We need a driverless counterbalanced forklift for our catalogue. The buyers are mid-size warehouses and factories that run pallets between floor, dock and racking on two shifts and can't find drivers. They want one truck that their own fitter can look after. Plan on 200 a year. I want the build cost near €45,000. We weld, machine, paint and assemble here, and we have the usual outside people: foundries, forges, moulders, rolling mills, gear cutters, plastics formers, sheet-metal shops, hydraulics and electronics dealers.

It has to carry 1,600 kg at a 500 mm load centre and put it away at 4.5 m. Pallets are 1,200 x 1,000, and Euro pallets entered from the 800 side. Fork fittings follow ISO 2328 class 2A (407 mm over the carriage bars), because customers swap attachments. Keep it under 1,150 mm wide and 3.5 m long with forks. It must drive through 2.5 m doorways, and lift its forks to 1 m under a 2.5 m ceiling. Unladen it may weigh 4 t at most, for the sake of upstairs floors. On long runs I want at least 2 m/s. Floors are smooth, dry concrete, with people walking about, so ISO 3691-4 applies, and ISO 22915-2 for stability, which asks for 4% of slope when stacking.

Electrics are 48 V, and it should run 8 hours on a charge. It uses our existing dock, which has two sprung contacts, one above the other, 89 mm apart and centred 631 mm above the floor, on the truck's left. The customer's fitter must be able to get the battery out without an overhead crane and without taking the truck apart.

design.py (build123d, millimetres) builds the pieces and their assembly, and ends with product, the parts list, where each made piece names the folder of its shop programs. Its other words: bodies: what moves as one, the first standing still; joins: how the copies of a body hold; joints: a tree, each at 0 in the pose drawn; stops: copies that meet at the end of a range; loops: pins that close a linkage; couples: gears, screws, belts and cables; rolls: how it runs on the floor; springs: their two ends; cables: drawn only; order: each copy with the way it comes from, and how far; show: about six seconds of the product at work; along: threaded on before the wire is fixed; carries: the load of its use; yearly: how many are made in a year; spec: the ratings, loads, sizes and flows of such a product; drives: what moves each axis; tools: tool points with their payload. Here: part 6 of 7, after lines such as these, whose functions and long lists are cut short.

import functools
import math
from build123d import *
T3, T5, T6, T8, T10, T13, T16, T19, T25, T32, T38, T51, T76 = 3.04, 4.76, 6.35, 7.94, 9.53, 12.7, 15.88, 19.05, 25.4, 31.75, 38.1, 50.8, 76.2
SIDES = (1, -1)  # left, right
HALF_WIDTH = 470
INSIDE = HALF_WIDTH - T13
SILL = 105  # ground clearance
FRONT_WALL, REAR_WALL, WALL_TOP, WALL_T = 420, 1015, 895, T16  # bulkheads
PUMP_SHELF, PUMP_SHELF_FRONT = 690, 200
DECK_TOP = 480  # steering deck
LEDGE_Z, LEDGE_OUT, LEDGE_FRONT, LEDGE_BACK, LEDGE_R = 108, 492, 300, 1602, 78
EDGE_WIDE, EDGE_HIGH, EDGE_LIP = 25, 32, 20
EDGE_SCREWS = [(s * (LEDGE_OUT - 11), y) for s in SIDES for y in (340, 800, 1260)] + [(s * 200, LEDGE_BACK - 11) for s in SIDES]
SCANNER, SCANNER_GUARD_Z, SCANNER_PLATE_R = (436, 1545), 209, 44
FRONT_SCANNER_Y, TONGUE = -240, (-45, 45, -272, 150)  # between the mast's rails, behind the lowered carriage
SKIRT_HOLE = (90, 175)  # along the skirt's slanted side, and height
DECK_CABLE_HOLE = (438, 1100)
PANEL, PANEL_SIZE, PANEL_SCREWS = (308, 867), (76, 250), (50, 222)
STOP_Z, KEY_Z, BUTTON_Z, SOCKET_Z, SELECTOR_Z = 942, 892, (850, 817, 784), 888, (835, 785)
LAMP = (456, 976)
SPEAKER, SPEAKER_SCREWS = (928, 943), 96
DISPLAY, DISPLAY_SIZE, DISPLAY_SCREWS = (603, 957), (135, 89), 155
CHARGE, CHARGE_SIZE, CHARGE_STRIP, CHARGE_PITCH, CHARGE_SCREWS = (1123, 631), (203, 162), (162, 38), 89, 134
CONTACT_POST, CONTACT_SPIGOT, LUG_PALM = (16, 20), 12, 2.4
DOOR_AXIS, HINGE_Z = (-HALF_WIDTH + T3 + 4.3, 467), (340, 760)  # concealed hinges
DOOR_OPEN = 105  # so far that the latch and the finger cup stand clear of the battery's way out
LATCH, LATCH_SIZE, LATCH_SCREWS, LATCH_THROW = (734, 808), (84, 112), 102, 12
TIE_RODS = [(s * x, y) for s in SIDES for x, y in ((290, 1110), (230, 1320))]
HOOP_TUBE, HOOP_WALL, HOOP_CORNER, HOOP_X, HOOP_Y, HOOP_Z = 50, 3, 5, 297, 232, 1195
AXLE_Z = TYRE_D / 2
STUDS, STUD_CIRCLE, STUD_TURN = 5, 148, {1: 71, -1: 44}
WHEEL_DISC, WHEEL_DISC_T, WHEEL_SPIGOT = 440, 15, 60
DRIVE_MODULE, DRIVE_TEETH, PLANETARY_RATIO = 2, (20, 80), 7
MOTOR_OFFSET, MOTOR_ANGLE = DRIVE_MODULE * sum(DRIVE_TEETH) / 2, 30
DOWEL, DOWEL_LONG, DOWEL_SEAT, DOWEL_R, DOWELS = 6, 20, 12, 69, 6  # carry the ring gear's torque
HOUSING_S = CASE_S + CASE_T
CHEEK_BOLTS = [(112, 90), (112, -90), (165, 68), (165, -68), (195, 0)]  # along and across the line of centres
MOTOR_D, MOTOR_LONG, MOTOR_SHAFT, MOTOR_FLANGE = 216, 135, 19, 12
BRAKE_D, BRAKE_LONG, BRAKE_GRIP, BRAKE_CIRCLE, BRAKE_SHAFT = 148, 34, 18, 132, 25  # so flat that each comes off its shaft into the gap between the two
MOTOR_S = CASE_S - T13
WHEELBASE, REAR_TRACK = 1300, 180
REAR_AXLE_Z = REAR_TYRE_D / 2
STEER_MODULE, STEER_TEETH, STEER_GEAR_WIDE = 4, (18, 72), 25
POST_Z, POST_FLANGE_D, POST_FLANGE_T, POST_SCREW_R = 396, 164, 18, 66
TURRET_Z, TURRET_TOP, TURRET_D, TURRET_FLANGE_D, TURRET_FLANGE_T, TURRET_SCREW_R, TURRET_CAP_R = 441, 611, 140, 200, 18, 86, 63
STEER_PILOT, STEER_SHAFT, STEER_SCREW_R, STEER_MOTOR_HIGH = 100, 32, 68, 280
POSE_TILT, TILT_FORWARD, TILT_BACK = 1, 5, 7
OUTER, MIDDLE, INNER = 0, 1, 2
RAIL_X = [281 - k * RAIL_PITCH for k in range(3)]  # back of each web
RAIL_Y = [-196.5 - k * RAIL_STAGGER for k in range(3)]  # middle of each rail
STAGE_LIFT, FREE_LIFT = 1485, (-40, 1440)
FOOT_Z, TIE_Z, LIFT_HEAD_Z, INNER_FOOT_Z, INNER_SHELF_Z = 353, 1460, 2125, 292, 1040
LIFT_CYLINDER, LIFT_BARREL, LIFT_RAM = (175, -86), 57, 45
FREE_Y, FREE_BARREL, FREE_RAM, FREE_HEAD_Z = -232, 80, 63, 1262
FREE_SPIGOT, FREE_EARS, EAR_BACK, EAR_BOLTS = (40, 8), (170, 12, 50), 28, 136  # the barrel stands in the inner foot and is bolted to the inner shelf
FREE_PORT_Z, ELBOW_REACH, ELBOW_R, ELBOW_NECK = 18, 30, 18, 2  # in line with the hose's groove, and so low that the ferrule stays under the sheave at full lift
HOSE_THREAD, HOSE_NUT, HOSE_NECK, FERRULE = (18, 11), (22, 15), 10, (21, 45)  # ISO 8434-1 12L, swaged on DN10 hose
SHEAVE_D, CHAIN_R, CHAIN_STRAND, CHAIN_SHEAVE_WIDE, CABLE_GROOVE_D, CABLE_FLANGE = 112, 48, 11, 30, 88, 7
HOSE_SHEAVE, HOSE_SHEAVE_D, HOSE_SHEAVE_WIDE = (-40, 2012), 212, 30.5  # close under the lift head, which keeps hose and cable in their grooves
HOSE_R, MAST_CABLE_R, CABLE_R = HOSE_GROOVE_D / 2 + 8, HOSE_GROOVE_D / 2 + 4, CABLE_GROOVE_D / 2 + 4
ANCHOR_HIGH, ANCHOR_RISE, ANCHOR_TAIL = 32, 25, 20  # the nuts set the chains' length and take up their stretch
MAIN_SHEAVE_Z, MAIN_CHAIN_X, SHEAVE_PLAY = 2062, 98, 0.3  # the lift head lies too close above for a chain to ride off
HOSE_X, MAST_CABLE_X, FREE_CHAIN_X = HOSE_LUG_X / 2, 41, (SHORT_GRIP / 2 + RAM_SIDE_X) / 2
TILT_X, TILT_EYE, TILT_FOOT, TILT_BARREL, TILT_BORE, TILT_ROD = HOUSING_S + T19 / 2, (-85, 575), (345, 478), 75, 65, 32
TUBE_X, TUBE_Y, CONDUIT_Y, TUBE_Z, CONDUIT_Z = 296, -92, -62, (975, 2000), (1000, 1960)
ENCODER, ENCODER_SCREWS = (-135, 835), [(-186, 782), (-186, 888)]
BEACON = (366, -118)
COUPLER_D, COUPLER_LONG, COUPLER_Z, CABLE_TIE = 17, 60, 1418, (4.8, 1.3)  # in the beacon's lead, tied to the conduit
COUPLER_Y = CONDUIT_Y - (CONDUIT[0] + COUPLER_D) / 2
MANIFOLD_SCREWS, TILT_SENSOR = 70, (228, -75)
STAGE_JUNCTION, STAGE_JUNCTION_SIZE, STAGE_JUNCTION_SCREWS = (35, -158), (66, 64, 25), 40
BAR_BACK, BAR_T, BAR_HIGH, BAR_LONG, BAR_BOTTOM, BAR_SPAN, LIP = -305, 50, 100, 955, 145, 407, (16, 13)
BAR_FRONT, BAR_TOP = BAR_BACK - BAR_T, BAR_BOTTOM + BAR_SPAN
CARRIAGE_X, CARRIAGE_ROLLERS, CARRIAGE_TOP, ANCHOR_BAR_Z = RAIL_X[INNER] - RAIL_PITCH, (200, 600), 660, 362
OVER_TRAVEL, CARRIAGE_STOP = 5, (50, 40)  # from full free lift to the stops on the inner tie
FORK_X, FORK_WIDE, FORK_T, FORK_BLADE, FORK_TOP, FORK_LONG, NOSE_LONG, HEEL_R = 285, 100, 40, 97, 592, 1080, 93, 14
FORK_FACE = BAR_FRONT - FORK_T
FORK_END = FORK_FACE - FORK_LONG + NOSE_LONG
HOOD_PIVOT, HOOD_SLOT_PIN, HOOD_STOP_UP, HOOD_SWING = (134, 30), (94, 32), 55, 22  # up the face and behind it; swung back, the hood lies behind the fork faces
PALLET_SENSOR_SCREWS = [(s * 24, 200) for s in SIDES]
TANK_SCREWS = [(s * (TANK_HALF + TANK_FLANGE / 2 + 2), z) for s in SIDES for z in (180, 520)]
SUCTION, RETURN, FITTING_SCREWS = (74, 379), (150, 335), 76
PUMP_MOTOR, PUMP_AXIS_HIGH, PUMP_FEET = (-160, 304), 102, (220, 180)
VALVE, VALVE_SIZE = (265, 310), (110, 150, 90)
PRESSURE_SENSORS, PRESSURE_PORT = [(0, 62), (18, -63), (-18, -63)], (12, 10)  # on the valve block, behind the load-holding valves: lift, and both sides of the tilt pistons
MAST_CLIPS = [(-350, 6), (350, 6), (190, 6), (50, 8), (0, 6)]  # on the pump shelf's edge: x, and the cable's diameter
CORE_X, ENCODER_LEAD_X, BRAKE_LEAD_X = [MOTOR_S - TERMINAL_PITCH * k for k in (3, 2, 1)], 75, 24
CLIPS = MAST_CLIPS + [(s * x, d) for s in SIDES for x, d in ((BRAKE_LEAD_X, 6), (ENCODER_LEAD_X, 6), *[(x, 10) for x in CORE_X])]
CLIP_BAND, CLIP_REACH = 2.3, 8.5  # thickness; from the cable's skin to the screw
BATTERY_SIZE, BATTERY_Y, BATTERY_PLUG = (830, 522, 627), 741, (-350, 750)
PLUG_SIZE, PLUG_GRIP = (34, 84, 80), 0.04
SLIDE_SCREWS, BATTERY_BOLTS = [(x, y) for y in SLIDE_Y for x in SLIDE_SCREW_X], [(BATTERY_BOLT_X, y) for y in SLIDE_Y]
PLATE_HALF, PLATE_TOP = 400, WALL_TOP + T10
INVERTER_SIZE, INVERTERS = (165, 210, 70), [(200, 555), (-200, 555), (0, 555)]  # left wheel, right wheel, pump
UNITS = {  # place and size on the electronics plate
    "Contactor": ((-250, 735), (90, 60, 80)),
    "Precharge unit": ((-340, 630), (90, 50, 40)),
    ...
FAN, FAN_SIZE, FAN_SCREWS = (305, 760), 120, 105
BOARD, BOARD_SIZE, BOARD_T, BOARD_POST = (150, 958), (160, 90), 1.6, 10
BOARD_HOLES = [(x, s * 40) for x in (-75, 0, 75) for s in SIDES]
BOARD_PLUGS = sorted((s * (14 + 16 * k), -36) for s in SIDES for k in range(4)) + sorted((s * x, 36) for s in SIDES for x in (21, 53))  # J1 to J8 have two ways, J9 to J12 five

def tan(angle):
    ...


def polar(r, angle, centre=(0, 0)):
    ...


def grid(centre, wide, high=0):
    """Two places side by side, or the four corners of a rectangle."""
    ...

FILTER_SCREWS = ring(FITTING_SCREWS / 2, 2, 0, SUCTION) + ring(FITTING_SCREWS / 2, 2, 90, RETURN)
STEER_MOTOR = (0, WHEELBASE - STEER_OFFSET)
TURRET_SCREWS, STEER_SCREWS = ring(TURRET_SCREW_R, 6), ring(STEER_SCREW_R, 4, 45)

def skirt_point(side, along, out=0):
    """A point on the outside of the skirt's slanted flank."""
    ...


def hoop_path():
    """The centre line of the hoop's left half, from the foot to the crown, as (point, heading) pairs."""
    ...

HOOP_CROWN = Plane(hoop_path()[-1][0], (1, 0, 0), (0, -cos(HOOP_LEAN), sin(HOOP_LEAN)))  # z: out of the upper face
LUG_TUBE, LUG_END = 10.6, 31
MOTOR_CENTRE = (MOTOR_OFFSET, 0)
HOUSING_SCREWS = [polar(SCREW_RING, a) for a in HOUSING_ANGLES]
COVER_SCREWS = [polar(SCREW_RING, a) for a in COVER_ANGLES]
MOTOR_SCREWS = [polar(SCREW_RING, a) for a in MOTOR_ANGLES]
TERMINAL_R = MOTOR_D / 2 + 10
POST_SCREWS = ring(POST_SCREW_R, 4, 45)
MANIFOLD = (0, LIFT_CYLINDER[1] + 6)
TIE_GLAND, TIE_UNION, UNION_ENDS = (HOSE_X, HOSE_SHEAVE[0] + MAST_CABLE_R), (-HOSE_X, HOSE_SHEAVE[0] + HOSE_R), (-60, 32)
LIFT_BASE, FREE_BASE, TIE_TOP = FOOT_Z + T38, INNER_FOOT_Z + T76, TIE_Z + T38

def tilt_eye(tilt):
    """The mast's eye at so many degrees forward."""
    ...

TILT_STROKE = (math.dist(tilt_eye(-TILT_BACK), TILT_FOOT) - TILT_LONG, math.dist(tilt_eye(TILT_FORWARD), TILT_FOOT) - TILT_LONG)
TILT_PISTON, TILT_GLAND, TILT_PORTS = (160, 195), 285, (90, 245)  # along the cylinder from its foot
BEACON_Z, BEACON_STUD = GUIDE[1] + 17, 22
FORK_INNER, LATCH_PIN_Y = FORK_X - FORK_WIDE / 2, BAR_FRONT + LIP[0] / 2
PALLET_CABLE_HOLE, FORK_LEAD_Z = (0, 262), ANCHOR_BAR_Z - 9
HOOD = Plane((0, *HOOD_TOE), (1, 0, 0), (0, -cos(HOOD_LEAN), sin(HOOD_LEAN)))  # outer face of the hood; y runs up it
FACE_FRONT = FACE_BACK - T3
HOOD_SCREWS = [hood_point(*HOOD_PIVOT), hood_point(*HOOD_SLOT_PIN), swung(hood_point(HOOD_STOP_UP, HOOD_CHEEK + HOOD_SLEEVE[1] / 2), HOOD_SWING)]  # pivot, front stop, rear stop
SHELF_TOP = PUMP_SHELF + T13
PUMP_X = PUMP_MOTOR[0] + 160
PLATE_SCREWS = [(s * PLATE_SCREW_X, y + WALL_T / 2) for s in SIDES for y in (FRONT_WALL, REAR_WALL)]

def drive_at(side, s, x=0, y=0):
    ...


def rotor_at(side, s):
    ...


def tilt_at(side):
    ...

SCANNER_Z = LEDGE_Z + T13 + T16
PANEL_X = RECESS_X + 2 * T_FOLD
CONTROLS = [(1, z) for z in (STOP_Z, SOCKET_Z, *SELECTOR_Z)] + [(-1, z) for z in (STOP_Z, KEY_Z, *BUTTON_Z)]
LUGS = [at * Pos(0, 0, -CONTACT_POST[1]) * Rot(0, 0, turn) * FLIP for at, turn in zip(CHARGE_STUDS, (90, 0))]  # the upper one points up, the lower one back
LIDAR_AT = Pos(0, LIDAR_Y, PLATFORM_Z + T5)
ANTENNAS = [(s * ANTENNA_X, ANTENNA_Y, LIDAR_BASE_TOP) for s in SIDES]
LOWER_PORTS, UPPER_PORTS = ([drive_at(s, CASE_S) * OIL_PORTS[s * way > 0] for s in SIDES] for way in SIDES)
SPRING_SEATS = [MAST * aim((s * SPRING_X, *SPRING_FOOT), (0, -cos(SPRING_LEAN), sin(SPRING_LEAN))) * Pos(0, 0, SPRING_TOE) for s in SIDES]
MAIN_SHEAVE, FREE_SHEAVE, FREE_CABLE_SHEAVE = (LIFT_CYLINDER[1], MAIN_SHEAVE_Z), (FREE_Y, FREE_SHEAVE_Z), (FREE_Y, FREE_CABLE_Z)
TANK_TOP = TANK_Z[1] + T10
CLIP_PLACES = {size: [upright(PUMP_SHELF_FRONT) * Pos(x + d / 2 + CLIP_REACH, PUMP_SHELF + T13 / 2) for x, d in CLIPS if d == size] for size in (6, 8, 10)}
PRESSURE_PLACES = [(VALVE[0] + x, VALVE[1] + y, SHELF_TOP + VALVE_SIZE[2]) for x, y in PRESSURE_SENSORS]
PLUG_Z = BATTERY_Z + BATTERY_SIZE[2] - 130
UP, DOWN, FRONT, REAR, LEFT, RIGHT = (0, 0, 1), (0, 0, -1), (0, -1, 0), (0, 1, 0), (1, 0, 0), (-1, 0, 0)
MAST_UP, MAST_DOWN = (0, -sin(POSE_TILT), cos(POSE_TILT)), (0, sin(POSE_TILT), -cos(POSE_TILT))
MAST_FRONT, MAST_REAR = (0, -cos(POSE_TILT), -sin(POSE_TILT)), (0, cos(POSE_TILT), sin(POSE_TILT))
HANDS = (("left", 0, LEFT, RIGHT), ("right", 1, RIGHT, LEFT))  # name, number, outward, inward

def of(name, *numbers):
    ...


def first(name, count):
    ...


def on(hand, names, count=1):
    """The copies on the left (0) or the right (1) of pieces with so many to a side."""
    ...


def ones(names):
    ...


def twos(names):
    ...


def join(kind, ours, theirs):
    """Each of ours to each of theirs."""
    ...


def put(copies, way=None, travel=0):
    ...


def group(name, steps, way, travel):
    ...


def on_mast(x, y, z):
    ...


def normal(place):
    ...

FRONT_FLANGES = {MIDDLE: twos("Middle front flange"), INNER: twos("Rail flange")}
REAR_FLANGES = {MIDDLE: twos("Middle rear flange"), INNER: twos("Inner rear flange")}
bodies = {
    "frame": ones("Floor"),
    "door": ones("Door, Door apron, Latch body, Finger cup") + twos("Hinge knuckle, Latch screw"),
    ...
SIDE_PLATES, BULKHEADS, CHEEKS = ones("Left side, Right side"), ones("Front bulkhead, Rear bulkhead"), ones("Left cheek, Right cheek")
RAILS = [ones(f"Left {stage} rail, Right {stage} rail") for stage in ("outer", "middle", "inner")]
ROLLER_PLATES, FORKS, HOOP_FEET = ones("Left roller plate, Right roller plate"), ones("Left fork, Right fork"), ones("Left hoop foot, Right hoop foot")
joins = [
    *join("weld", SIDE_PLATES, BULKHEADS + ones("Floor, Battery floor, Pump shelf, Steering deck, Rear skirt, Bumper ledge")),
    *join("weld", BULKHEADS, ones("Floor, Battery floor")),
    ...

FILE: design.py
joints = [
    {"name": "steer", "type": "hinge", "on": "frame", "moves": "steering", "at": (0, WHEELBASE, POST_Z), "axis": UP, "range": (-90, 90)},
    {"name": "steering motor", "type": "hinge", "on": "frame", "moves": "steering pinion", "at": (*STEER_MOTOR, DECK_TOP), "axis": UP},
    {"name": "tilt", "type": "hinge", "on": "frame", "moves": "mast", "at": (0, 0, AXLE_Z), "axis": LEFT,
     "range": (-TILT_BACK - POSE_TILT, TILT_FORWARD - POSE_TILT), "after": {"free lift": 100}},
    {"name": "main lift", "type": "slide", "on": "mast", "moves": "middle stage", "at": on_mast(0, LIFT_CYLINDER[1], LIFT_HEAD_Z), "axis": MAST_UP, "range": (0, STAGE_LIFT)},
    {"name": "inner lift", "type": "slide", "on": "middle stage", "moves": "inner stage", "at": on_mast(0, RAIL_Y[INNER], INNER_SHELF_Z), "axis": MAST_UP, "range": (0, STAGE_LIFT)},
    {"name": "free lift", "type": "slide", "on": "inner stage", "moves": "free ram", "at": on_mast(0, FREE_Y, FREE_HEAD_Z), "axis": MAST_UP, "range": [v / 2 for v in FREE_LIFT]},
    {"name": "carriage", "type": "slide", "on": "inner stage", "moves": "carriage", "at": on_mast(0, RAIL_Y[INNER], ANCHOR_BAR_Z), "axis": MAST_UP,
     "range": (FREE_LIFT[0], FREE_LIFT[1] + OVER_TRAVEL)},
    {"name": "hood", "type": "hinge", "on": "carriage", "moves": "hood", "at": on_mast(0, *HOOD_SCREWS[0]), "axis": LEFT, "range": (0, HOOD_SWING)},
    {"name": "latch", "type": "slide", "on": "door", "moves": "latch", "at": (-HALF_WIDTH, *LATCH), "axis": DOWN, "range": (0, LATCH_THROW),
     "holds_by": ones("Latch slider, Latch body")},
    {"name": "door", "type": "hinge", "on": "frame", "moves": "door", "at": (*DOOR_AXIS, HINGE_Z[0]), "axis": UP, "range": (0, DOOR_OPEN),
     "after": {"latch": LATCH_THROW}, "holds_by": "hand"},
]

stops = [
    *[{"joint": "main lift", "at": at, "between": ones("Lift ram, Lift barrel")} for at in (0, STAGE_LIFT)],
    *[{"joint": "free lift", "at": at / 2, "between": ones("Free lift ram, Free lift barrel")} for at in FREE_LIFT],
    {"joint": "carriage", "at": FREE_LIFT[1] + OVER_TRAVEL, "between": ones("Left roller plate, Carriage stop")},
    *[{"joint": "hood", "at": at, "between": ones("Hood") + of("Hood sleeve", k)} for at, k in ((0, 2), (HOOD_SWING, 3))],
    *[{"joint": "latch", "at": at, "between": ones("Latch slider, Latch body")} for at in (0, LATCH_THROW)],
    {"joint": "door", "at": 0, "between": ones("Door, Door stop")},
    {"joint": "door", "at": DOOR_OPEN, "between": ones("Door, Hinge arm")},
]

couples = [
    {"follows": "steering motor", "drive": "steer", "ratio": -STEER_TEETH[1] / STEER_TEETH[0], "between": ones("Steering pinion, Steering gear")},
    {"follows": "inner lift", "drive": "main lift", "ratio": 1, "cable": True},  # a pair of leaf chains
    {"follows": "carriage", "drive": "free lift", "ratio": 2, "cable": True},  # a pair of leaf chains
]

LIFT_OIL, TILT_OIL = (14, 15), (16, 17.5)  # N/mm2, working and relief; the relief passes 2130 kg in free lift and 1900 in main lift, and the upright truck tips at 2310 and 2180


def area(d):
    return math.pi * d * d / 4

def hydraulic(effect, pressures):
    rated, peak = (round(pressure * effect, -2) for pressure in pressures)
    return {"rated": rated, "peak": peak, "brake": True}


TILT_ARM = 310  # the cylinders' least lever about the axle
drives = [  # tilt and main lift each name one of their two cylinders and are rated for both
    {"joint": "steer", "by": ones("Steering motor, Steering motor shaft"), "rated": 430, "peak": 700, "speed": 60},
    {"joint": "tilt", "by": ones("Tilt barrel, Tilt rod"), "speed": 2, **hydraulic(2 * (area(TILT_BORE) - area(TILT_ROD)) * TILT_ARM / 1000, TILT_OIL)},
    {"joint": "main lift", "by": ones("Lift barrel, Lift ram"), "speed": 130, **hydraulic(2 * area(LIFT_RAM), LIFT_OIL)},
    {"joint": "free lift", "by": ones("Free lift barrel, Free lift ram"), "speed": 130, **hydraulic(area(FREE_RAM), LIFT_OIL)},
]

loops = []
for (hand, k, out, _), s in zip(HANDS, SIDES):
    bodies |= {
        f"{hand} wheel": on(k, "Planetary carrier, Hub shaft, Hub washer, Hub nut, Drive wheel, Drive tyre, Drive tyre band") + on(k, "Large bearing cone", 2) + on(k, "Wheel stud, Wheel nut", STUDS),
        f"{hand} sun": on(k, "Planetary sun, Gear key, Drive gear, Sun bearing inner, Cover bearing inner"),
        f"{hand} rotor": on(k, "Motor rotor, Pinion key, Drive pinion, Brake key, Brake disc"),
        f"{hand} rear wheel": on(k, "Rear wheel, Rear tyre, Rear tyre band, Rear seal, Hub cap") + on(k, "Small bearing cup", 2),
        f"{hand} tilt barrel": on(k, "Tilt barrel"),
        f"{hand} tilt rod": on(k, "Tilt rod, Tilt rod end"),
    }
    joins += [
        *join("press", on(k, "Hub seal") + on(k, "Large bearing cup", 2), on(k, "Axle housing")),
        *join("press", on(k, "Large bearing cone", 2) + on(k, "Wheel stud", STUDS), on(k, "Hub shaft")),
        *join("press", on(k, "Sun bearing outer") + on(k, "Ring dowel", DOWELS) + on(k, "Cover dowel", 2), on(k, "Gear case")),
        *join("press", on(k, "Cover bearing outer"), on(k, "Gear cover")),
        *join("press", on(k, "Cheek dowel", 2), on(k, "Gear case") + CHEEKS[k:k + 1]),
        *join("press", on(k, "Sun bearing inner, Cover bearing inner, Gear key, Drive gear"), on(k, "Planetary sun")),
        *join("press", on(k, "Pinion key, Drive pinion, Brake key"), on(k, "Motor rotor")),
        *join("press", on(k, "Drive tyre band"), on(k, "Drive wheel")),
        *join("press", on(k, "Rear tyre band, Rear seal, Hub cap") + on(k, "Small bearing cup", 2), on(k, "Rear wheel")),
    ]
    joints += [
        {"name": f"{hand} drive", "type": "hinge", "on": "frame", "moves": f"{hand} wheel", "at": (s * WHEEL_DISC, 0, AXLE_Z), "axis": LEFT},
        {"name": f"{hand} sun", "type": "hinge", "on": "frame", "moves": f"{hand} sun", "at": (s * HOUSING_S, 0, AXLE_Z), "axis": LEFT},
        {"name": f"{hand} motor", "type": "hinge", "on": "frame", "moves": f"{hand} rotor", "at": tuple(rotor_at(s, MOTOR_S).position), "axis": LEFT},
        {"name": f"{hand} rear wheel", "type": "hinge", "on": "steering", "moves": f"{hand} rear wheel", "at": (s * REAR_TRACK / 2, WHEELBASE, REAR_AXLE_Z), "axis": LEFT},
        {"name": f"{hand} tilt foot", "type": "hinge", "on": "frame", "moves": f"{hand} tilt barrel", "at": (s * TILT_X, *TILT_FOOT), "axis": LEFT},
        {"name": f"{hand} tilt stroke", "type": "slide", "on": f"{hand} tilt barrel", "moves": f"{hand} tilt rod", "at": (s * TILT_X, *TILT_FOOT),
         "axis": normal(tilt_at(s)), "range": TILT_STROKE},
    ]
    loops += [{"between": [f"{hand} tilt rod", "mast"], "at": (s * TILT_X, *tilt_eye(POSE_TILT)), "axis": LEFT}]
    couples += [
        {"follows": f"{hand} sun", "drive": f"{hand} drive", "ratio": PLANETARY_RATIO, "between": on(k, "Planetary sun, Planetary carrier"), "unit": True},
        {"follows": f"{hand} motor", "drive": f"{hand} sun", "ratio": -DRIVE_TEETH[1] / DRIVE_TEETH[0], "between": on(k, "Drive pinion, Drive gear")},
    ]
    drives += [{"joint": f"{hand} drive", "by": on(k, "Motor stator, Motor rotor"), "rated": 355, "peak": 900, "speed": 675, "brake": True}]


def cable(d, finish, corners, radius=0):
    """Straight runs between corners (body, point), rounded to the radius where there is room."""
    points = [Vector(point) for _, point in corners]
    runs = [b - a for a, b in zip(points, points[1:])]
    wanted = [0, *[(radius or 3.3 * d) * tan(a.get_angle(b) / 2) for a, b in zip(runs, runs[1:])], 0]
    room = [min(1, run.length / (a + b + 1e-9)) for run, a, b in zip(runs, wanted, wanted[1:])]
    through = [(corners[0][0], points[0], runs[0])]
    for k in range(1, len(runs)):
        back = wanted[k] * min(room[k - 1:k + 1])
        through += [(corners[k][0], points[k] - runs[k - 1].normalized() * back, runs[k - 1]), (corners[k][0], points[k] + runs[k].normalized() * back, runs[k])]
    through.append((corners[-1][0], points[-1], runs[-1]))
    through = [now for now, then in zip(through, through[1:]) if (now[1] - then[1]).length > 0.5] + through[-1:]
    return {"d": d, "finish": finish, "through": [[body, tuple(point), tuple(way.normalized())] for body, point, way in through]}


def fixed(*points):
    return [("frame", point) for point in points]


def riding(body, *points):
    return [(body, on_mast(*point)) for point in points]


def plug(unit, along, side=0):
    (x, y), size = UNITS[unit]
    return x + along, y + side, PLATE_TOP + size[2]


def stud(inverter, x, y):
    return INVERTERS[inverter][0] + x, INVERTERS[inverter][1] + y, PLATE_TOP + INVERTER_SIZE[2]


def terminal(number):
    return BOARD[0] + BOARD_PLUGS[number - 1][0], BOARD[1] + BOARD_PLUGS[number - 1][1], PLATE_TOP + BOARD_POST + BOARD_T


def over(points, high, end):
    """On from the last point: up to a height, across, and down onto a plug."""
    return fixed(*points, (*points[-1][:2], high), (*end[:2], high), end)


def over_sheave(body, x, sheave, r):
    """From the rear of a sheave to its front."""
    return riding(body, (x, sheave[0] + r, sheave[1] + r), (x, sheave[0] - r, sheave[1] + r))


def chain(x, fixed_end, sheave_body, sheave, moving_end):
    """A BL544 leaf chain (66.7 kN), drawn as two round strands"""
    high = ANCHOR_RISE + ANCHOR_HIGH
    return [cable(CHAIN_STRAND, "blackened steel", riding(fixed_end[0], (x + s * CHAIN_STRAND / 2, sheave[0] + CHAIN_R, fixed_end[1] + high))
                  + over_sheave(sheave_body, x + s * CHAIN_STRAND / 2, sheave, CHAIN_R)
                  + riding(moving_end[0], (x + s * CHAIN_STRAND / 2, sheave[0] - CHAIN_R, moving_end[1] + high)), CHAIN_R) for s in SIDES]


def up_the_mast(x, end):
    """Up between the lift cylinders, clear of the cowl at full back tilt, to a place under the tie."""
    return riding("mast", (x, LIFT_CYLINDER[1], TIE_Z - 270), (*end, TIE_Z - 150))


def from_coupler(way):
    """Out of the beacon's coupler, up or down, and over into line with the tube clamps."""
    return [(TUBE_X, y, COUPLER_Z + way * (COUPLER_LONG / 2 + along)) for y, along in ((COUPLER_Y, 0), (COUPLER_Y, 15), (TUBE_Y, 55))]


def clipped(x, d, z):
    """Above or below a clip on the pump shelf's edge."""
    return x, PUMP_SHELF_FRONT - CLIP_BAND - d / 2, z


def wheel_lead(d, finish, start, high, x, end, *by):
    """From an inverter across, clear of the strainer's way out, and down through its clip to a drive unit."""
    return cable(d, finish, fixed(start, (*start[:2], high), *[(*at, high) for at in by], clipped(x, d, high), clipped(x, d, 620), (*end[0][:2], 480), *end))


def motor_terminal(side, s):
    return [tuple(drive_at(side, s, MOTOR_OFFSET + TERMINAL_R, side * up).position) for up in (78, 14)]


def through_hoop(side, shift):
    """From the gland down a leg of the hoop and out under the cover."""
    path, z = hoop_path(), HOOP_CROWN.z_dir
    line = [path[-1][0] + Vector(7, 0, 0) + HOOP_CROWN.y_dir * shift + z * 55, path[-1][0] + Vector(7, 0, 0) + HOOP_CROWN.y_dir * shift + z * shift]
    for (a, way), (b, next_way) in reversed(list(zip(path[:-2], path[1:-1]))):
        if (way - next_way).length > 1e-6:
            arc = Edge.make_tangent_arc(a, way, b)
            for t in (0.85, 0.5, 0.15):
                normal = Vector(0, -(arc % t).Z, (arc % t).Y).normalized()
                line.append(arc @ t + normal * shift)
    line.append(Vector(HOOP_X - 1, HOOP_Y + 2 - shift, 1150))
    return [(side * p.X, p.Y, p.Z) for p in line]


ORANGE, RED, DARK, PALE = "#d2601e rubber", "#b3261e rubber", "black rubber", "#d9d9d4 rubber"
RISERS = [clipped(x, d, 0)[:2] for x, d in MAST_CLIPS]
VALVE_FRONT, VALVE_Z = VALVE[1] - VALVE_SIZE[1] / 2, SHELF_TOP + 45
STAGE_TOP = FREE_BASE + STAGE_JUNCTION_SIZE[2]
HOSE_END, ELBOW_TOP = HOSE_NECK + FERRULE[1], FREE_BASE + FREE_PORT_Z + ELBOW_R + ELBOW_NECK + FERRULE[1]
JUNCTION_Y, JUNCTION_Z = BAR_BACK - 12, ANCHOR_BAR_Z + T38 / 2
MAST_PLUG = plug("Safety controller", -42, 7)

# Supply rails
#   48 V, 400 A: battery -> plug -> main contactor (70 mm2) -> power block -> wheel inverters (160 A fuses, 25 mm2), pump inverter (200 A, 35 mm2),
#     steering drive (30 A). The fuses are slow and pass the peaks.
#     The precharge unit lies across the contactor: the vehicle controller fills the drives' capacitors through it (2.3 A at most) and asks for the
#     contactor only when they report 90% of the battery's voltage. Nothing else draws on it: the drives' logic and sensors run from 24 V.
#     A branch from the contactor's input feeds the block's ways for the converter (30 A) and the charging strips (125 A, 35 mm2).
#     The charging strips are dead until the vehicle controller closes the block's charge contactor: the navigation computer reports the dock, the
#     wheels stand, and the block senses the charger's voltage on the strips.
#   24 V, 16 A: converter, switched on by the key switch -> relay board (J1) -> safety controller (J2, 4 A), vehicle controller (J3, 7.5 A), navigation
#     computer (J4, 4 A), the four drives' logic, CAN, encoders and angle sensor (J9 to J12, 3 A), and the stop relays' contacts (5 A).
#   Stop circuit, two channels to ISO 3691-4: both contacts of each stop button, the scanners, the edge and the reset button go to the safety controller.
#     Channel A, its first output (J5): K1 switches the plus of the contactor's coil (J8), of both brakes and of each drive's first torque-off input.
#     Channel B, its second output (J6): K2 switches each drive's second torque-off input, and K3 the return of the contactor's coil and of both brakes.
#     So with any one lead shorted or contact welded, the other channel still takes the torque off, drops the contactor and closes the spring brakes.
#     The relays are force-guided: their break contacts (J7) and the contactor's mirror contact are read back, and each channel is tried alone at every
#     start. The third output feeds the vehicle controller's outputs for the valves, the precharge and the charge contactor, so that these open and the
#     load-holding valves shut too.
#     Every stop is of category 1 (SS1): the motors brake on a ramp that the safety controller watches, and the relays drop at standstill or when it is left.
# Limits that the safety controller keeps
#   Fork height: twice the free lift's stroke plus twice the middle stage's rise, each from a two-channel sensor.
#   Load chart, at 500 mm: 1600 kg up to 3300 mm, falling evenly to 1400 kg at 4500 mm. Lifting ends at 105% of its weight, by the lift's pressure, or of
#     its moment, by the tilt pressures, so that a longer load counts for more. At the worst, 5% of slope is left, against the 4% of ISO 22915-2.
#   The lift's pressure has two scales: 1680 kg are 121 bar until the free lift's sensor reads the end of its stroke, and 136 bar from there on.
#     No lowering when it falls below the empty carriage's (slack chains).
#   Forks under 400 mm: the whole tilt; 2.7 m/s only counterweight first and tilted back, gaining 0.6 m/s2 and braking with 1.5; else 0.3 m/s and 0.6 m/s2.
#   Forks higher: from upright to 2 degrees back; 0.3 m/s and 0.3 m/s2 within the free lift, 0.1 m/s and 0.15 m/s2 above it. The rear wheels stay down to
#     0.9 and 0.5 m/s2 there, and from these speeds the spring brakes alone, at a loss of power, do not overturn the truck.
#   Speed, acceleration and scanner fields: by the second channels of the wheel encoders and the angle sensor.
#   Travel forks first ends when the load has pushed the hood to within 10 mm of the fork faces, where the pallet sensor sees it.
#   Forks first, they are carried at 350 mm, where the front scanner sees under the load; lower only in the marked hazard zones.
# Loads
#   Wheel motors, 125 A, 260 A peak: inverters 1 and 2, three orange cores each; encoder and 24 V brake on two leads from the inverter's plug.
#   Pump motor, 230 A for 15% of the time: inverter 3, three orange cores and an encoder lead.  Steering motor, 20 A, its encoder and the angle sensor: steering drive.
#   Valve coils, precharge relay, charge contactor, lamps, beacon, display, speaker, fan, push buttons, selectors: vehicle controller.
#   Free lift sensor and carriage sensors: safety controller, by the pale cable and the junctions on the inner stage and the carriage.
#   Scanners, contact edge, stop buttons, height encoder, tilt sensor and the three pressure sensors: safety controller.
#   Lidar, antennas and service socket: navigation computer.
#   CAN joins the controllers, drives and battery. Above the electronics plate the leads are tied into looms, power apart from signals
# Oil: strainer -> pump -> valve block -> manifold -> the three lift cylinders, or -> the tilt cylinders; back through the filter.
#   Hoses are listed with the cables, and the passages lie inside the bought units
cables = [
    *[strand for s in SIDES for strand in chain(s * MAIN_CHAIN_X, ("mast", TIE_TOP), "middle stage", MAIN_SHEAVE, ("inner stage", FREE_BASE))],
    *[strand for s in SIDES for strand in chain(s * FREE_CHAIN_X, ("inner stage", INNER_SHELF_Z + T76), "free ram", FREE_SHEAVE, ("carriage", ANCHOR_BAR_Z + T38))],

    cable(25, DARK, fixed(*[(*SUCTION, TANK_TOP + up) for up in (16, 60)], *[(SUCTION[0], PUMP_MOTOR[1], SHELF_TOP + PUMP_AXIS_HIGH - down) for down in (94, 50)]), 100),
    cable(16, DARK, fixed(*[(x, PUMP_MOTOR[1] - 28, SHELF_TOP + 76) for x in (PUMP_X + 115, VALVE[0] - VALVE_SIZE[0] / 2)])),
    cable(20, DARK, fixed((VALVE[0], RETURN[1], SHELF_TOP), (VALVE[0], RETURN[1], TANK_TOP + 28), (RETURN[0] + 29, RETURN[1], TANK_TOP + 28))),
    cable(16, DARK, fixed((228, VALVE_FRONT, VALVE_Z), (228, 105, VALVE_Z), (120, 100, 600)) + riding("mast", (16, MANIFOLD[1], 560), (16, MANIFOLD[1], LIFT_BASE + 56))),
    *[cable(12, DARK, riding("mast", (s * 45, LIFT_CYLINDER[1], LIFT_BASE + 30), (s * (LIFT_CYLINDER[0] - LIFT_BARREL / 2), LIFT_CYLINDER[1], LIFT_BASE + 30))) for s in SIDES],
    cable(16, DARK, riding("mast", (-16, MANIFOLD[1], LIFT_BASE + 56)) + up_the_mast(-HOSE_X, TIE_UNION) + riding("mast", (*TIE_UNION, TIE_TOP + UNION_ENDS[0] - HOSE_END)), HOSE_R),
    cable(16, DARK, riding("mast", (*TIE_UNION, TIE_TOP + UNION_ENDS[1] + HOSE_END)) + over_sheave("middle stage", -HOSE_X, HOSE_SHEAVE, HOSE_R)
          + riding("inner stage", (-HOSE_X, HOSE_SHEAVE[0] - HOSE_R, ELBOW_TOP)), HOSE_R),
    *[cable(12, DARK, fixed((x, VALVE_FRONT, VALVE_Z), (x, y, VALVE_Z), *bends)
            + [(f"{hand} tilt barrel", tuple((tilt_at(s) * Pos(0, -up, TILT_PORTS[port])).position)) for up in (rise, 56)])
      for hand, s, port, rise, x, y, bends in (("left", 1, 0, 125, 290, 160, [(290, 160, 625)]),
                                               ("left", 1, 1, 110, 252, 150, []),
                                               ("right", -1, 0, 150, 308, 178, [(308, 178, 655), (200, 290, 660), (-150, 290, 660)]),
                                               ("right", -1, 1, 125, 272, 125, [(200, 112, 668), (-120, 112, 668)]))],

    cable(16, RED, over([(BATTERY_PLUG[0], BATTERY_PLUG[1] - 22, PLUG_Z + PLUG_SIZE[2])], 1045, plug("Contactor", -14, -4))),
    cable(16, RED, over([plug("Contactor", 16, -4)], 1045, plug("Power block", -70, -4))),
    cable(12, RED, over([plug("Contactor", -18, 8)], 1098, plug("Power block", 30, 6))),
    cable(16, DARK, over([(BATTERY_PLUG[0], BATTERY_PLUG[1] + 22, PLUG_Z + PLUG_SIZE[2])], 1075, plug("Power block", -52, 5))),
    *[cable(d, colour, over([plug("Power block", along + shift, -7)], 1016 + shift, stud(k, x, 75)))
      for k, along, d in ((1, -36, 10), (2, -4, 12), (0, 28, 10)) for colour, shift, x in ((RED, 0, -30), (DARK, 14, 30))],
    *[cable(12, colour, fixed(*[tuple((lug * Pos(x, 0, LUG_TUBE / 2)).position) for x in reach], (HALF_WIDTH - CONTACT_POST[1] - LUG_TUBE / 2, CHARGE[0] + behind, 935),
                              (250, 880 - 20 * s, 1055), (*plug("Power block", 54 + 8 * s, 6)[:2], 1055), plug("Power block", 54 + 8 * s, 6)))
      for lug, s, colour, reach, behind in zip(LUGS, SIDES, (RED, DARK), ((LUG_END,), (LUG_END, 75)), (0, 75))],
    cable(8, DARK, over([plug("Power block", 74, -4)], 990, plug("Converter", -30))),
    cable(8, DARK, over([plug("Power block", -20, 7)], 1000, plug("Steering drive", -40))),
    *[wheel_lead(10, ORANGE, stud(k, s * 36 * (n - 1), -75), 1042, s * x, motor_terminal(s, x)) for k, s in enumerate(SIDES) for n, x in enumerate(CORE_X)],
    *[cable(12, ORANGE, over([stud(2, 36 * n, -75)], 1016, (PUMP_MOTOR[0] + 36 * n + 14, PUMP_MOTOR[1] - 8 * n, SHELF_TOP + PUMP_AXIS_HIGH + 92))) for n in (-1, 0, 1)],
    cable(6, DARK, over([stud(2, -30, 0)], 1032, (PUMP_MOTOR[0] - 48, PUMP_MOTOR[1], SHELF_TOP + PUMP_AXIS_HIGH + 92))),
    *[wheel_lead(6, DARK, stud(k, -s * 18, 0), 1058, s * ENCODER_LEAD_X, motor_terminal(s, MOTOR_S - 113)) for k, s in enumerate(SIDES)],
    *[wheel_lead(6, DARK, stud(k, -s * 32, 0), 1058, s * BRAKE_LEAD_X, [tuple(drive_at(s, MOTOR_S - MOTOR_LONG - 26, *polar(BRAKE_D / 2, s * 15, MOTOR_CENTRE)).position)],
                 (s * 8, FRONT_WALL + 20)) for k, s in enumerate(SIDES)],
    *[cable(d, colour, over([plug("Steering drive", along)], high, (x, STEER_MOTOR[1], DECK_TOP + STEER_MOTOR_HIGH)))
      for d, colour, along, high, x in ((9, ORANGE, -20, 990, -20), (6, DARK, 0, 985, 20))],
    cable(5, DARK, over([(0, WHEELBASE, TURRET_TOP + T5 + 24), (0, WHEELBASE, 820), (55, STEER_MOTOR[1], 820)], 1005, plug("Steering drive", 20))),

    cable(7, RED, over([plug("Converter", 0)], 1010, terminal(1))),
    *[cable(5, DARK, over([terminal(n)], high, end)) for n, high, end in (
        (2, 1000, plug("Safety controller", 0)), (3, 1020, plug("Vehicle controller", 60, 6)), (4, 1030, plug("Navigation computer", 45, 6)),
        (5, 1006, plug("Safety controller", 34, 6)), (6, 1000, plug("Safety controller", 45)), (7, 1012, plug("Safety controller", 52, 7)),
        (8, 1090, plug("Contactor", 0, 8)),
        (9, 994, plug("Steering drive", 30, 7)), (10, 1090, stud(1, -20, 8)), (11, 1078, stud(2, 0, 8)), (12, 1084, stud(0, 0, 8)))],
    *[cable(5, RED, over([plug("Precharge unit", along)], high, plug("Contactor", *end))) for along, high, end in ((-18, 1020, (-22, -9)), (0, 1012, (22, -9)))],
    *[cable(5, DARK, over([start], high, plug(unit, *end))) for start, high, unit, end in (
        (plug("Precharge unit", 18), 1026, "Vehicle controller", (-50, -6)), (plug("Power block", 10, 7), 996, "Vehicle controller", (0, 0)),
        (plug("Contactor", 18, 8), 1054, "Safety controller", (-52, -7)), (stud(0, 32, 8), 1048, "Safety controller", (34, -6)),
        (stud(1, -32, 8), 1084, "Safety controller", (-34, -6)), (plug("Steering drive", 20, -7), 1014, "Safety controller", (-10, 7)),
        *[((x, y, z + 68), 1060, "Safety controller", (along, -7)) for (x, y, z), along in zip(PRESSURE_PLACES, (22, 52, 16))])],
    *[cable(5, DARK, over([start], high, end)) for start, high, end in (
        (stud(0, 20, 0), 1000, stud(2, 30, 0)), (stud(1, 0, 0), 1000, stud(2, -15, 0)), (stud(2, 10, 0), 1066, plug("Vehicle controller", 50, -6)),
        (plug("Steering drive", 40), 985, plug("Vehicle controller", 50, 6)), (plug("Safety controller", -45), 1002, plug("Vehicle controller", 60, -6)),
        (plug("Navigation computer", 45, -6), 990, plug("Vehicle controller", -60, 6)), ((*BATTERY_PLUG, PLUG_Z + PLUG_SIZE[2]), 1010, plug("Vehicle controller", -60, -6)),
        ((FAN[0], FAN[1] + FAN_SIZE / 2 - 1, PLATE_TOP + 25), 1040, plug("Vehicle controller", 40, 6)))],
    *[cable(5, DARK, over([(s * (PANEL_X - 42), PANEL[0], z), (s * (360 - 8 * n), PANEL[0], z)], 1096 - 6 * n, end))
      for s, ends in ((1, [plug("Safety controller", 4, -7), plug("Navigation computer", 30, -6), *[plug("Vehicle controller", x, -6) for x in (40, 30)]]),
                      (-1, [plug("Safety controller", -4, -7), plug("Converter", 30), plug("Safety controller", -22, -6), *[plug("Vehicle controller", x, -6) for x in (-40, -30)]]))
      for n, (z, end) in enumerate(zip([z for side, z in CONTROLS if side == s], ends))],
    *[cable(5, DARK, over([(s * (PANEL_X - 42), PANEL[0] + 6, STOP_Z), (s * 360, PANEL[0] + 6, STOP_Z)], 1102, plug("Safety controller", 10 * s, -6))) for s in SIDES],
    *[cable(5, DARK, over([(x, y, SHELF_TOP + VALVE_SIZE[2] + 62)], 1066 + 6 * (n % 2), plug("Vehicle controller", 20 - 10 * n, -6))) for n, (x, y) in enumerate(grid(VALVE, 44, 60))],
    *[cable(5, DARK, over([(s * x, *at), (s * (x - 35), *at)], high, plug("Vehicle controller", along, 6))) for s, x, at, high, along in (
        (1, HALF_WIDTH - 32, LAMP, 1062, 30), (-1, HALF_WIDTH - 32, LAMP, 1062, -30), (-1, INSIDE - 20, DISPLAY, 1050, -40), (-1, INSIDE - 30, SPEAKER, 1040, -50))],
    *[cable(6, DARK, over([(s * SCANNER[0], SCANNER[1] - 30, SCANNER_Z + 16), (s * SCANNER[0], SCANNER[1] - 70, SCANNER_Z + 16),
                           *[(*skirt_point(s, SKIRT_HOLE[0], out), SKIRT_HOLE[1]) for out in (34, -50)],
                           (s * (DECK_CABLE_HOLE[0] + 3), DECK_CABLE_HOLE[1] - 3, SKIRT_HOLE[1])], 1008, plug("Safety controller", 22 * s, 6))) for s in SIDES],
    cable(6, DARK, over([(0, FRONT_SCANNER_Y + 30, SILL + 16), (*RISERS[4], SILL + 16)], 1046, plug("Safety controller", -28))),
    cable(5, DARK, over([(EDGE_LIP - LEDGE_OUT, DECK_CABLE_HOLE[1] + 4, LEDGE_Z - 14), (4 - DECK_CABLE_HOLE[0], DECK_CABLE_HOLE[1] + 4, LEDGE_Z - 14)], 1000, plug("Safety controller", -34, 6))),
    *[cable(6, "#2e7d4f rubber" if s < 0 else DARK, fixed(*[tuple((LIDAR_AT * Pos(s * 22, y, 20)).position) for y in (-88, -135)], *through_hoop(s, 4),
                                                       (s * 270, 330, 1105), (*plug("Navigation computer", 8 * s, -6)[:2], 1105), plug("Navigation computer", 8 * s, -6))) for s in SIDES],
    *[cable(3, DARK, fixed((x, y, z - 8), (x, y, z - 85), (0.6 * x, y - 110, z - 85), (0.3 * x, y - 120, z + 25), *through_hoop(s, -4),
                           (s * 280, 340, 1112), (*plug("Navigation computer", 8 * s - 32, 6)[:2], 1112), plug("Navigation computer", 8 * s - 32, 6)), 20) for s, (x, y, z) in zip(SIDES, ANTENNAS)],

    cable(1, "steel", riding("mast", (-TUBE_X, TUBE_Y, TUBE_Z[0]), (-TUBE_X, TUBE_Y, TUBE_Z[1] + 10)) + riding("middle stage", (-TUBE_X, TUBE_Y, LIFT_HEAD_Z + T25))),  # draw wire
    cable(6, "#8a8d8f rubber", riding("mast", *[(-RAIL_X[OUTER] - 20, ENCODER[0] + 20, z) for z in (ENCODER[1] - 62, 660)])
          + over([(RISERS[0][0] + 10, 60, 525), (*RISERS[0], 525)], 1084, plug("Safety controller", -52, 7)), 60),
    cable(6, DARK, riding("mast", (*BEACON, BEACON_Z - BEACON_STUD), (*BEACON, BEACON_Z - 70), (TUBE_X, TUBE_Y, 1660), *from_coupler(1)[::-1]), 40),
    cable(6, DARK, riding("mast", *from_coupler(-1), (TUBE_X, TUBE_Y, 680))
          + over([(RISERS[1][0] - 10, 60, 560), (*RISERS[1], 560)], 1084, plug("Vehicle controller", 20, 6)), 40),
    cable(6, DARK, riding("mast", (*TILT_SENSOR, LIFT_BASE + 22), (*TILT_SENSOR, 485)) + over([(RISERS[2][0], 60, 480), (*RISERS[2], 500)], 1078, plug("Safety controller", 10, 7))),
    cable(8, PALE, fixed(MAST_PLUG, *[(*at, 1100) for at in (MAST_PLUG[:2], (0, FRONT_WALL), RISERS[3])], (*RISERS[3], 560), (RISERS[3][0], 60, 500))
          + riding("mast", (MAST_CABLE_X, LIFT_CYLINDER[1], 540)) + up_the_mast(MAST_CABLE_X, TIE_GLAND) + over_sheave("middle stage", HOSE_X, HOSE_SHEAVE, MAST_CABLE_R)
          + riding("inner stage", (HOSE_X, HOSE_SHEAVE[0] - MAST_CABLE_R, STAGE_TOP)), MAST_CABLE_R),
    cable(5, DARK, riding("inner stage", (42, FREE_Y + 28, FREE_BASE + 52), (42, FREE_Y + 28, FREE_BASE + 120), (*STAGE_JUNCTION, FREE_BASE + 120), (*STAGE_JUNCTION, STAGE_TOP))),
    cable(8, PALE, riding("inner stage", *[(x, FREE_Y + CABLE_R, z) for x, z in ((10, STAGE_TOP), (0, INNER_SHELF_Z), (0, INNER_SHELF_Z + T76))])
          + over_sheave("free ram", 0, FREE_CABLE_SHEAVE, CABLE_R)
          + riding("carriage", (0, FREE_Y - CABLE_R, 620), (0, BAR_BACK + 10, 520), (0, BAR_BACK + 10, 445), (0, BAR_BACK - 15, JUNCTION_Z + 15)), CABLE_R),
    cable(5, DARK, riding("carriage", (0, JUNCTION_Y, JUNCTION_Z - 40), (0, JUNCTION_Y, PALLET_CABLE_HOLE[1]), (0, FACE_FRONT - 18, PALLET_CABLE_HOLE[1]), (0, FACE_FRONT - 18, PALLET_SENSOR_SCREWS[0][1] + 8))),
    *[cable(3.5, DARK, riding("carriage", (s * 60, JUNCTION_Y, FORK_LEAD_Z), *[(s * (FORK_INNER - T10 / 2), y, z) for y, z in (
        (JUNCTION_Y, FORK_LEAD_Z), (BAR_FRONT - 6, FORK_LEAD_Z), (BAR_FRONT - 6, FORK_BLADE), (FORK_FACE + 24, FORK_BLADE - FORK_T + 16), (FORK_FACE - HEEL_R, FORK_BLADE - FORK_T + 6),
        (FORK_END - 26, FORK_BLADE - FORK_T + 6))], (s * (FORK_X - (T10 + T3) / 2 - 20), FORK_END - 26, FORK_BLADE - 21))) for s in SIDES],
]


def drive_unit(hand, k, out, back):
    hub = [
        put(on(k, "Axle housing")),
        put(of("Large bearing cup", 2 * k + 1) + of("Large bearing cone", 2 * k + 1), back, 130),
        put(of("Large bearing cup", 2 * k + 2) + of("Large bearing cone", 2 * k + 2), out, 50),
        put(on(k, "Hub seal"), out, 25),
        *group(f"{hand} hub shaft", [put(on(k, "Hub shaft")), put(on(k, "Wheel stud", STUDS), back, 190)], out, 140),
        put(on(k, "Hub washer"), back, 100),
        put(on(k, "Hub nut"), back, 100),
    ]
    sun = [
        put(on(k, "Planetary ring, Planetary carrier, Planetary sun")),
        put(on(k, "Sun bearing inner, Sun bearing outer"), back, 75),
        put(on(k, "Gear key"), Plane(drive_at(1, 0)).x_dir, 20),
    ]
    case = [
        put(on(k, "Gear case")),
        put(on(k, "Ring dowel", DOWELS), out, 20),
        put(on(k, "Cover dowel", 2), back, 20),
        put(on(k, "Oil plug"), normal(LOWER_PORTS[k]), 20),
        put(on(k, "Breather"), normal(UPPER_PORTS[k]), 20),
    ]
    motor = [
        put(on(k, "Motor stator, Motor rotor")),
        put(on(k, "Pinion key, Brake key"), Plane(rotor_at(SIDES[k], 0)).x_dir, 20),
        put(on(k, "Drive pinion"), out, 40),
        put(on(k, "Brake body, Brake disc, Brake lever"), back, 50),
        put(on(k, "Brake screw", 3), back, 70),
    ]
    return group(f"{hand} drive unit", [
        *hub,
        *group(f"{hand} planetary", sun, back, 100),
        *group(f"{hand} gear case", case, back, 80),
        put(on(k, "Housing screw", len(HOUSING_SCREWS)), out, 260),
        put(on(k, "Drive gear"), back, 65),
        put(on(k, "Cover bearing inner, Cover bearing outer"), back, 20),
        put(on(k, "Gear cover"), back, 30),
        put(on(k, "Gear cover screw", len(COVER_SCREWS)), back, 35),
        *group(f"{hand} motor", motor, back, 60),
        put(on(k, "Motor screw", len(MOTOR_SCREWS)), back, 170),
    ], FRONT, 450) + [put(on(k, "Cheek dowel", 2), out, 250), put(on(k, "Cheek bolt", len(CHEEK_BOLTS)), out, 250), put(on(k, "Mast bush"), out, 230)]

def rear_wheel(hand, k, out, back):
    return group(f"{hand} rear wheel", [
        put(on(k, "Rear wheel")),
        put(on(k, "Rear tyre, Rear tyre band"), back, 120),
        put(of("Small bearing cup", 2 * k + 1) + of("Small bearing cone", 2 * k + 1), back, 45),
        put(of("Small bearing cup", 2 * k + 2) + of("Small bearing cone", 2 * k + 2), out, 55),
        put(on(k, "Rear seal"), back, 20),
    ], out, 120) + [put(on(k, "Axle washer"), out, 35), put(on(k, "Axle nut"), out, 35), put(on(k, "Hub cap"), out, 20)]


def put_along(copies, *moves):
    """Straight moves, each a way and a length, from the place outward."""
    return {"put": copies, "path": [tuple(Vector(way) * long) for way, long in moves]}


def both_sides(names, travel, count=1, start=0, inside=False):
    """Steps for the copies on the left and on the right, each from outboard or from inside."""
    return [put(on(start + k, names, count), back if inside else out, travel) for _, k, out, back in HANDS]


def one_by_one(copies, way, travel):
    return [put([copy], way, travel) for copy in copies]


def welded_rails(stage):
    return [put(RAILS[stage]), put(FRONT_FLANGES[stage], MAST_FRONT, 20), put(REAR_FLANGES[stage], MAST_REAR, 20)]


def rollers(start, from_above=False):
    """A left and a right roller with their shims and screws."""
    seat = [step for names in ("Roller shim", "Roller hub, Roller ring")
            for step in ([put(on(start // 2, names, 2), MAST_UP, 160)] if from_above else both_sides(names, 50, start=start))]
    return seat + both_sides("Roller screw", 100 if from_above else 60, start=start, inside=not from_above)


def anchors(name, copies, nuts):
    """Each gets its lock nut on the bench."""
    return [step for n, nut in zip(copies, nuts) for step in group(f"anchor {nut}", [put(of(name, n)), put(of("Anchor lock nut", nut), MAST_DOWN, 110)], MAST_UP, 105 if nut > 4 else 70)]


def chain_sheaves(*numbers):
    return [step for n in numbers for step in group(f"chain sheave {n}", [put(of("Chain sheave", n)), put(of("Sheave bush", n), LEFT, 40)], MAST_REAR, 130)]


frame_steps = [
    put(ones("Floor")),
    put(BULKHEADS, UP, 50),
    put(ones("Battery floor"), UP, 700),
    put(CHEEKS, UP, 50),
    put(ones("Pump shelf"), FRONT, 50),
    put(ones("Steering deck"), REAR, 50),
    put(SIDE_PLATES[:1], LEFT, 50),
    put(SIDE_PLATES[1:], RIGHT, 50),
    put(twos("Wheel arch"), FRONT, 400),
    put(ones("Rear skirt"), REAR, 100),
    put(ones("Bumper ledge"), DOWN, 60),
    put(twos("Scanner base"), REAR, 150),
    put(twos("Scanner guard"), REAR, 150),
    *[step for hand, k, _, back in HANDS for step in group(f"{hand} recess", [put(on(k, "Switch recess")), put(on(k, "Recess nut", 4), back, 10)], back, 60)],
    put(first("Top cover tab", 4), UP, 40),
    put(first("Rear cover tab", 4), REAR, 40),
    put(ones("Door stop"), RIGHT, 40),
    put(twos("Hinge arm, Hinge knuckle"), REAR, 60),
]

steering_steps = [
    *group("steering housing", [
        put(ones("Steering housing")),
        put(of("Large bearing cup", 5) + of("Large bearing cone", 5), DOWN, 50),
        put(of("Large bearing cup", 6) + of("Large bearing cone", 6), UP, 60),
        put(ones("Post seal"), DOWN, 25),
    ], UP, 600),
    put(first("Steering housing bolt", len(TURRET_SCREWS)), UP, 160),
    *group("steering post", [
        put(ones("Steering leg")),
        put(ones("Steering post"), UP, 20),
        put(ones("Rear axle"), LEFT, 170),
        put(ones("Steering gear"), UP, 200),
        put(first("Steering gear screw", len(POST_SCREWS)), UP, 210),
        *[step for hand in HANDS for step in rear_wheel(*hand)],
    ], DOWN, 520),
    put(ones("Post washer"), UP, 40),
    put(ones("Post nut"), UP, 40),
    put(ones("Sensor magnet"), UP, 20),
    put(ones("Steering cap"), UP, 20),
    put(first("Steering cap screw", 3), UP, 30),
    put(ones("Angle sensor"), UP, 20),
    put(twos("Angle sensor screw"), UP, 40),
    *group("steering motor", [
        put(ones("Steering motor, Steering motor shaft")),
        put(ones("Steering key"), LEFT, 20),
        put(ones("Steering pinion"), DOWN, 40),
        put(ones("Pinion washer"), DOWN, 10),
        put(ones("Pinion bolt"), DOWN, 35),
    ], UP, 650),
    put(first("Steering motor screw", len(STEER_SCREWS)), UP, 320),
    *one_by_one(ones("Lower counterweight, Middle counterweight, Upper counterweight"), UP, 650),
    put(first("Tie rod", len(TIE_RODS)), UP, 520),
    put(first("Tie rod nut", len(TIE_RODS)), UP, 40),
]

carriage_steps = [
    put(ROLLER_PLATES),
    put(ones("Anchor bar"), MAST_FRONT, 80),
    put(twos("Carriage bar"), MAST_FRONT, 30),
    put(twos("Carriage post"), MAST_FRONT, 60),
    *rollers(8), *rollers(10),
    *anchors("Chain anchor", (3, 4), (3, 4)),
    put(of("Anchor nut", 3, 4), MAST_DOWN, 30),
    put(ones("Junction box"), MAST_FRONT, 50),
    put(twos("Junction screw"), MAST_FRONT, 50),
    *group("face plate", [put(ones("Face plate")), put(twos("Bracket nut"), MAST_REAR, 10)], MAST_FRONT, 20),
    put(first("Face screw", 4), MAST_FRONT, 25),
    *group("hood bracket", [put(ones("Hood bracket")), *both_sides("Hood nut", 10, 3, inside=True), put(twos("Spring stud"), MAST_FRONT, 20)], MAST_FRONT, 20),
    put(twos("Bracket screw"), MAST_FRONT, 80),
    put(ones("Grommet"), MAST_FRONT, 90),
    put(ones("Pallet sensor"), MAST_FRONT, 90),
    put(twos("Pallet sensor screw"), MAST_FRONT, 80),
    put(twos("Hood spring"), normal(SPRING_SEATS[0]), 30),
    *group("hood", [put(ones("Hood")), put(on(1, "Spring stud", 2), -HOOD.z_dir, 20)], normal(SPRING_SEATS[0]), 70),
    *both_sides("Hood sleeve", 10, 3),
    *both_sides("Hood screw", 20, 3),
]

free_lift_steps = [
    put(ones("Free lift barrel, Free lift ram")),
    put(ones("Hose elbow"), MAST_REAR, 20),
    *group("ram head", [put(ones("Ram head")), put(twos("Ram cheek"), MAST_UP, 20)], MAST_UP, 20),
    put(ones("Ram head screw"), MAST_UP, 260),
    *chain_sheaves(3, 4),
    *both_sides("Keeper sleeve", 20, 2),
    *both_sides("Ram side", 20),
    put(["Long pin-1"], LEFT, 150),
    *both_sides("Keeper bolt", 60, 2),
    put(twos("Cheek set screw"), MAST_FRONT, 40),
    put(ones("Cable sheave"), MAST_UP, 140),
    put(ones("Guard sleeve"), MAST_FRONT, 30),
    put(["Long pin-2", "Guard bolt-1"], LEFT, 160),
    put(of("Circlip", 8, 9) + ones("Guard nut"), RIGHT, 25),
]

inner_steps = [
    *welded_rails(INNER),
    put(ones("Inner foot, Inner shelf, Inner tie"), MAST_REAR, 150),
    put(twos("Foot gusset"), MAST_REAR, 60),
    put(twos("Carriage stop"), MAST_FRONT, 20),
    *rollers(6),
    *anchors("Long anchor", (1, 2, 3, 4), (5, 6, 7, 8)),
    put(of("Anchor nut", 5, 6, 7, 8), MAST_DOWN, 30),
    {"group": "free lift cylinder", "steps": free_lift_steps},
    put_along(["@free lift cylinder"], (MAST_UP, FREE_SPIGOT[1] + 2), (MAST_FRONT, 200)),
    put(ones("Free lift bolt"), MAST_DOWN, 200),
    put(twos("Ear bolt"), MAST_FRONT, 130),
    put(ones("Stage junction"), MAST_REAR, 90),
    put(twos("Stage junction screw"), MAST_UP, 45),
    *group("carriage", carriage_steps, MAST_DOWN, 560),
]

middle_steps = [
    *welded_rails(MIDDLE),
    put(ones("Lift head"), MAST_REAR, 20),
    put(twos("Hose lug"), MAST_DOWN, 20),
    put(first("Sheave lug", 4), MAST_DOWN, 20),
    put(twos("Hose sheave"), MAST_REAR, 220),
    put(["Chain pin-3"], LEFT, 100),
    put(["Circlip-7"], RIGHT, 10),
    *chain_sheaves(1, 2),
    *both_sides("Chain pin", 100),
    put(["Circlip-5"], RIGHT, 8),
    put(["Circlip-6"], LEFT, 8),
    put(first("Pin set screw", 4), MAST_DOWN, 50),
    *rollers(4),
    *rollers(2, True),
    *group("inner stage", inner_steps, MAST_DOWN, 2200),
    put(ones("Middle tie"), MAST_REAR, 30),
    put(first("Middle tie screw", 4), MAST_REAR, 40),
]

mast_steps = [
    put(RAILS[OUTER]),
    put(ones("Mast foot, Mast tie") + twos("Tilt lug") + first("Clamp bar", 4), MAST_REAR, 30),
    put(twos("Mast saddle"), MAST_REAR, 130),
    *both_sides("Head spacer, Guide block, Slotted bracket", 20),
    *both_sides("Head plate, Guide arm", 20),
    put(ones("Head tie"), MAST_REAR, 50),
    *both_sides("Tilt bush", 40, start=2),
    *[put(on(k, "Lift barrel, Lift ram"), MAST_UP, 1850) for k in range(2)],
    put(twos("Barrel bolt"), MAST_DOWN, 60),
    put(ones("Lift manifold, Tilt sensor, Cable gland, Hose union"), MAST_UP, 70),
    put(["Hose end-1"], MAST_DOWN, 20),
    put(["Hose end-2"], MAST_UP, 20),
    *anchors("Chain anchor", (1, 2), (1, 2)),
    put(twos("Manifold screw, Tilt sensor screw"), MAST_UP, 70),
    put_along(twos("Anchor nut"), (MAST_DOWN, 40), (MAST_REAR, 200)),
    *group("middle stage", middle_steps, MAST_UP, 2150),
    *rollers(0, True),
    put(twos("Ram bolt"), MAST_UP, 60),
    put(ones("Beacon shelf"), LEFT, 30),
    put(twos("Guide screw"), LEFT, 110),
    put(ones("Beacon stem, Beacon lens, Beacon cap"), MAST_UP, 30),
    put(ones("Beacon nut"), MAST_DOWN, 25),
    put(ones("Height encoder"), RIGHT, 30),
    put(twos("Encoder screw"), RIGHT, 50),
    *group("conduit", [put(ones("Conduit")), put(twos("Tube clamp"), MAST_DOWN, 600)], MAST_REAR, 60),
    *group("wire tube", [put(ones("Wire tube")), put(ones("Wire guide"), MAST_UP, 15), put(on(1, "Tube clamp", 2), MAST_DOWN, 600)], MAST_REAR, 100),
    *both_sides("Clamp bolt", 45, 2),
    put(ones("Cable coupler"), LEFT, 40),
    put(ones("Cable tie")) | {"in_place": "tied"},
]

hydraulic_steps = [
    *group("tank", [
        put(ones("Tank back")),
        put(ones("Tank shell"), FRONT, 20),
        put(ones("Tank bottom, Tank top"), FRONT, 170),
        put(["Oil plug-3"], DOWN, 20),
    ], FRONT, 500),
    put(first("Tank screw", len(TANK_SCREWS)), FRONT, 190),
    *group("pump", [put(ones("Pump motor")), put(ones("Gear pump"), LEFT, 20), put(twos("Pump screw"), LEFT, 130)], UP, 450),
    put(ones("Valve block"), UP, 450),
    put(first("Pump motor screw", 4) + first("Valve screw", 4), UP, 220),
    put(first("Pressure sensor", len(PRESSURE_SENSORS)), UP, 80),
    put(ones("Suction strainer, Return filter"), UP, 720),
    put(first("Filter screw", len(FILTER_SCREWS)), UP, 350),
    put(first("Small cable clip", len(CLIP_PLACES[6])) + ones("Large cable clip") + first("Motor cable clip", len(CLIP_PLACES[10])), FRONT, 20),
    put(first("Clip screw", len(CLIPS)), FRONT, 25),
]

electric_steps = [
    put(twos("Battery slide"), UP, 900),
    put(first("Slide screw", len(SLIDE_SCREWS)), UP, 700),
    put(ones("Battery"), UP, 900),
    put(twos("Battery bolt"), UP, 900),
    put(ones("Battery plug"), UP, 150),
    put_along(ones("Status panel, Speaker"), (LEFT, 50), (UP, 220)),
    put_along(first("Fitting screw", 4), (LEFT, 50), (UP, 220)),
    *group("electronics", [
        put(ones("Electronics plate")),
        put(first("Inverter", len(INVERTERS)) + ones(", ".join(UNITS)) + ones("Fan") + first("Board post", len(BOARD_HOLES)), UP, 20),
        put(ones("Relay board"), UP, 20),
        put(first("Inverter screw", 4 * len(INVERTERS)) + first("Unit screw", 2 * len(UNITS)) + first("Fan screw", 4) + first("Board screw", len(BOARD_HOLES)), UP, 90),
    ], UP, 220),
    put(first("Plate screw", len(PLATE_SCREWS)), UP, 40),
    *[step for (hand, k, out, back), controls in zip(HANDS, (ones("Service socket") + twos("Selector switch"), ones("Key switch") + first("Push button", 3)))
      for step in group(f"{hand} switch panel", [
          put(ones(f"{hand.title()} switch panel")),
          put(on(k, "Stop button body, Stop button head"), out, 60),
          put(controls, out, 60),
          put(of("Control nut", *[n + 1 for n, (s, _) in enumerate(CONTROLS) if s == SIDES[k]]), back, 50),
      ], out, 110)],
    *both_sides("Panel screw", 55, 4),
    *both_sides("Side lamp", 45),
    *both_sides("Lamp nut", 30, inside=True),
    *group("charging plate", [
        put(ones("Charge insulator")),
        put(twos("Charge strip"), LEFT, 20),
        put(twos("Insulator sleeve"), LEFT, 20),
        put(twos("Contact screw"), LEFT, 55),
        put(twos("Contact post"), RIGHT, 45),
    ], LEFT, 40),
    put(twos("Insulator washer"), LEFT, 10),
    put(twos("Insulator screw"), LEFT, 25),
    put_along(twos("Cable lug"), (RIGHT, 15), (REAR, 300)),
    put_along(twos("Contact nut"), (RIGHT, 12), (REAR, 300)),
    put(ones("Contact edge"), DOWN, 40),
    put(first("Edge screw", len(EDGE_SCREWS)), DOWN, 50),
    *[put(on(k, "Scanner housing, Scanner head"), REAR, 120) for k in range(2)],
    put(first("Scanner screw", 4), UP, 110),
]

cowl_steps = [
    put(ones("Cowl")),
    *both_sides("Cowl cleat", 20),
    put(ones("Brow"), UP, 20),
    put(HOOP_FEET, UP, 20),
    put(ones("Hoop"), UP, 20),
    put(ones("Lidar base"), UP, 20),
    put(ones("Hoop gland"), -HOOP_CROWN.y_dir, 60),
    put(twos("Gland screw"), HOOP_CROWN.z_dir, 20),
    put(first("Lidar post", 4), UP, 20),
    *[put(on(k, "Antenna base, Antenna whip"), UP, 20) for k in range(2)],
    *group("lidar", [put(ones("Lidar housing, Lidar window, Lidar cap")), put(ones("Lidar platform"), DOWN, 20), put(first("Lidar screw", 4), DOWN, 20)], UP, 30),
    put(first("Platform screw", 4), UP, 30),
]

order = [
    *frame_steps,
    *group("door", [put(ones("Door")), put(ones("Door apron, Finger cup"), LEFT, 20)], RIGHT, 60),
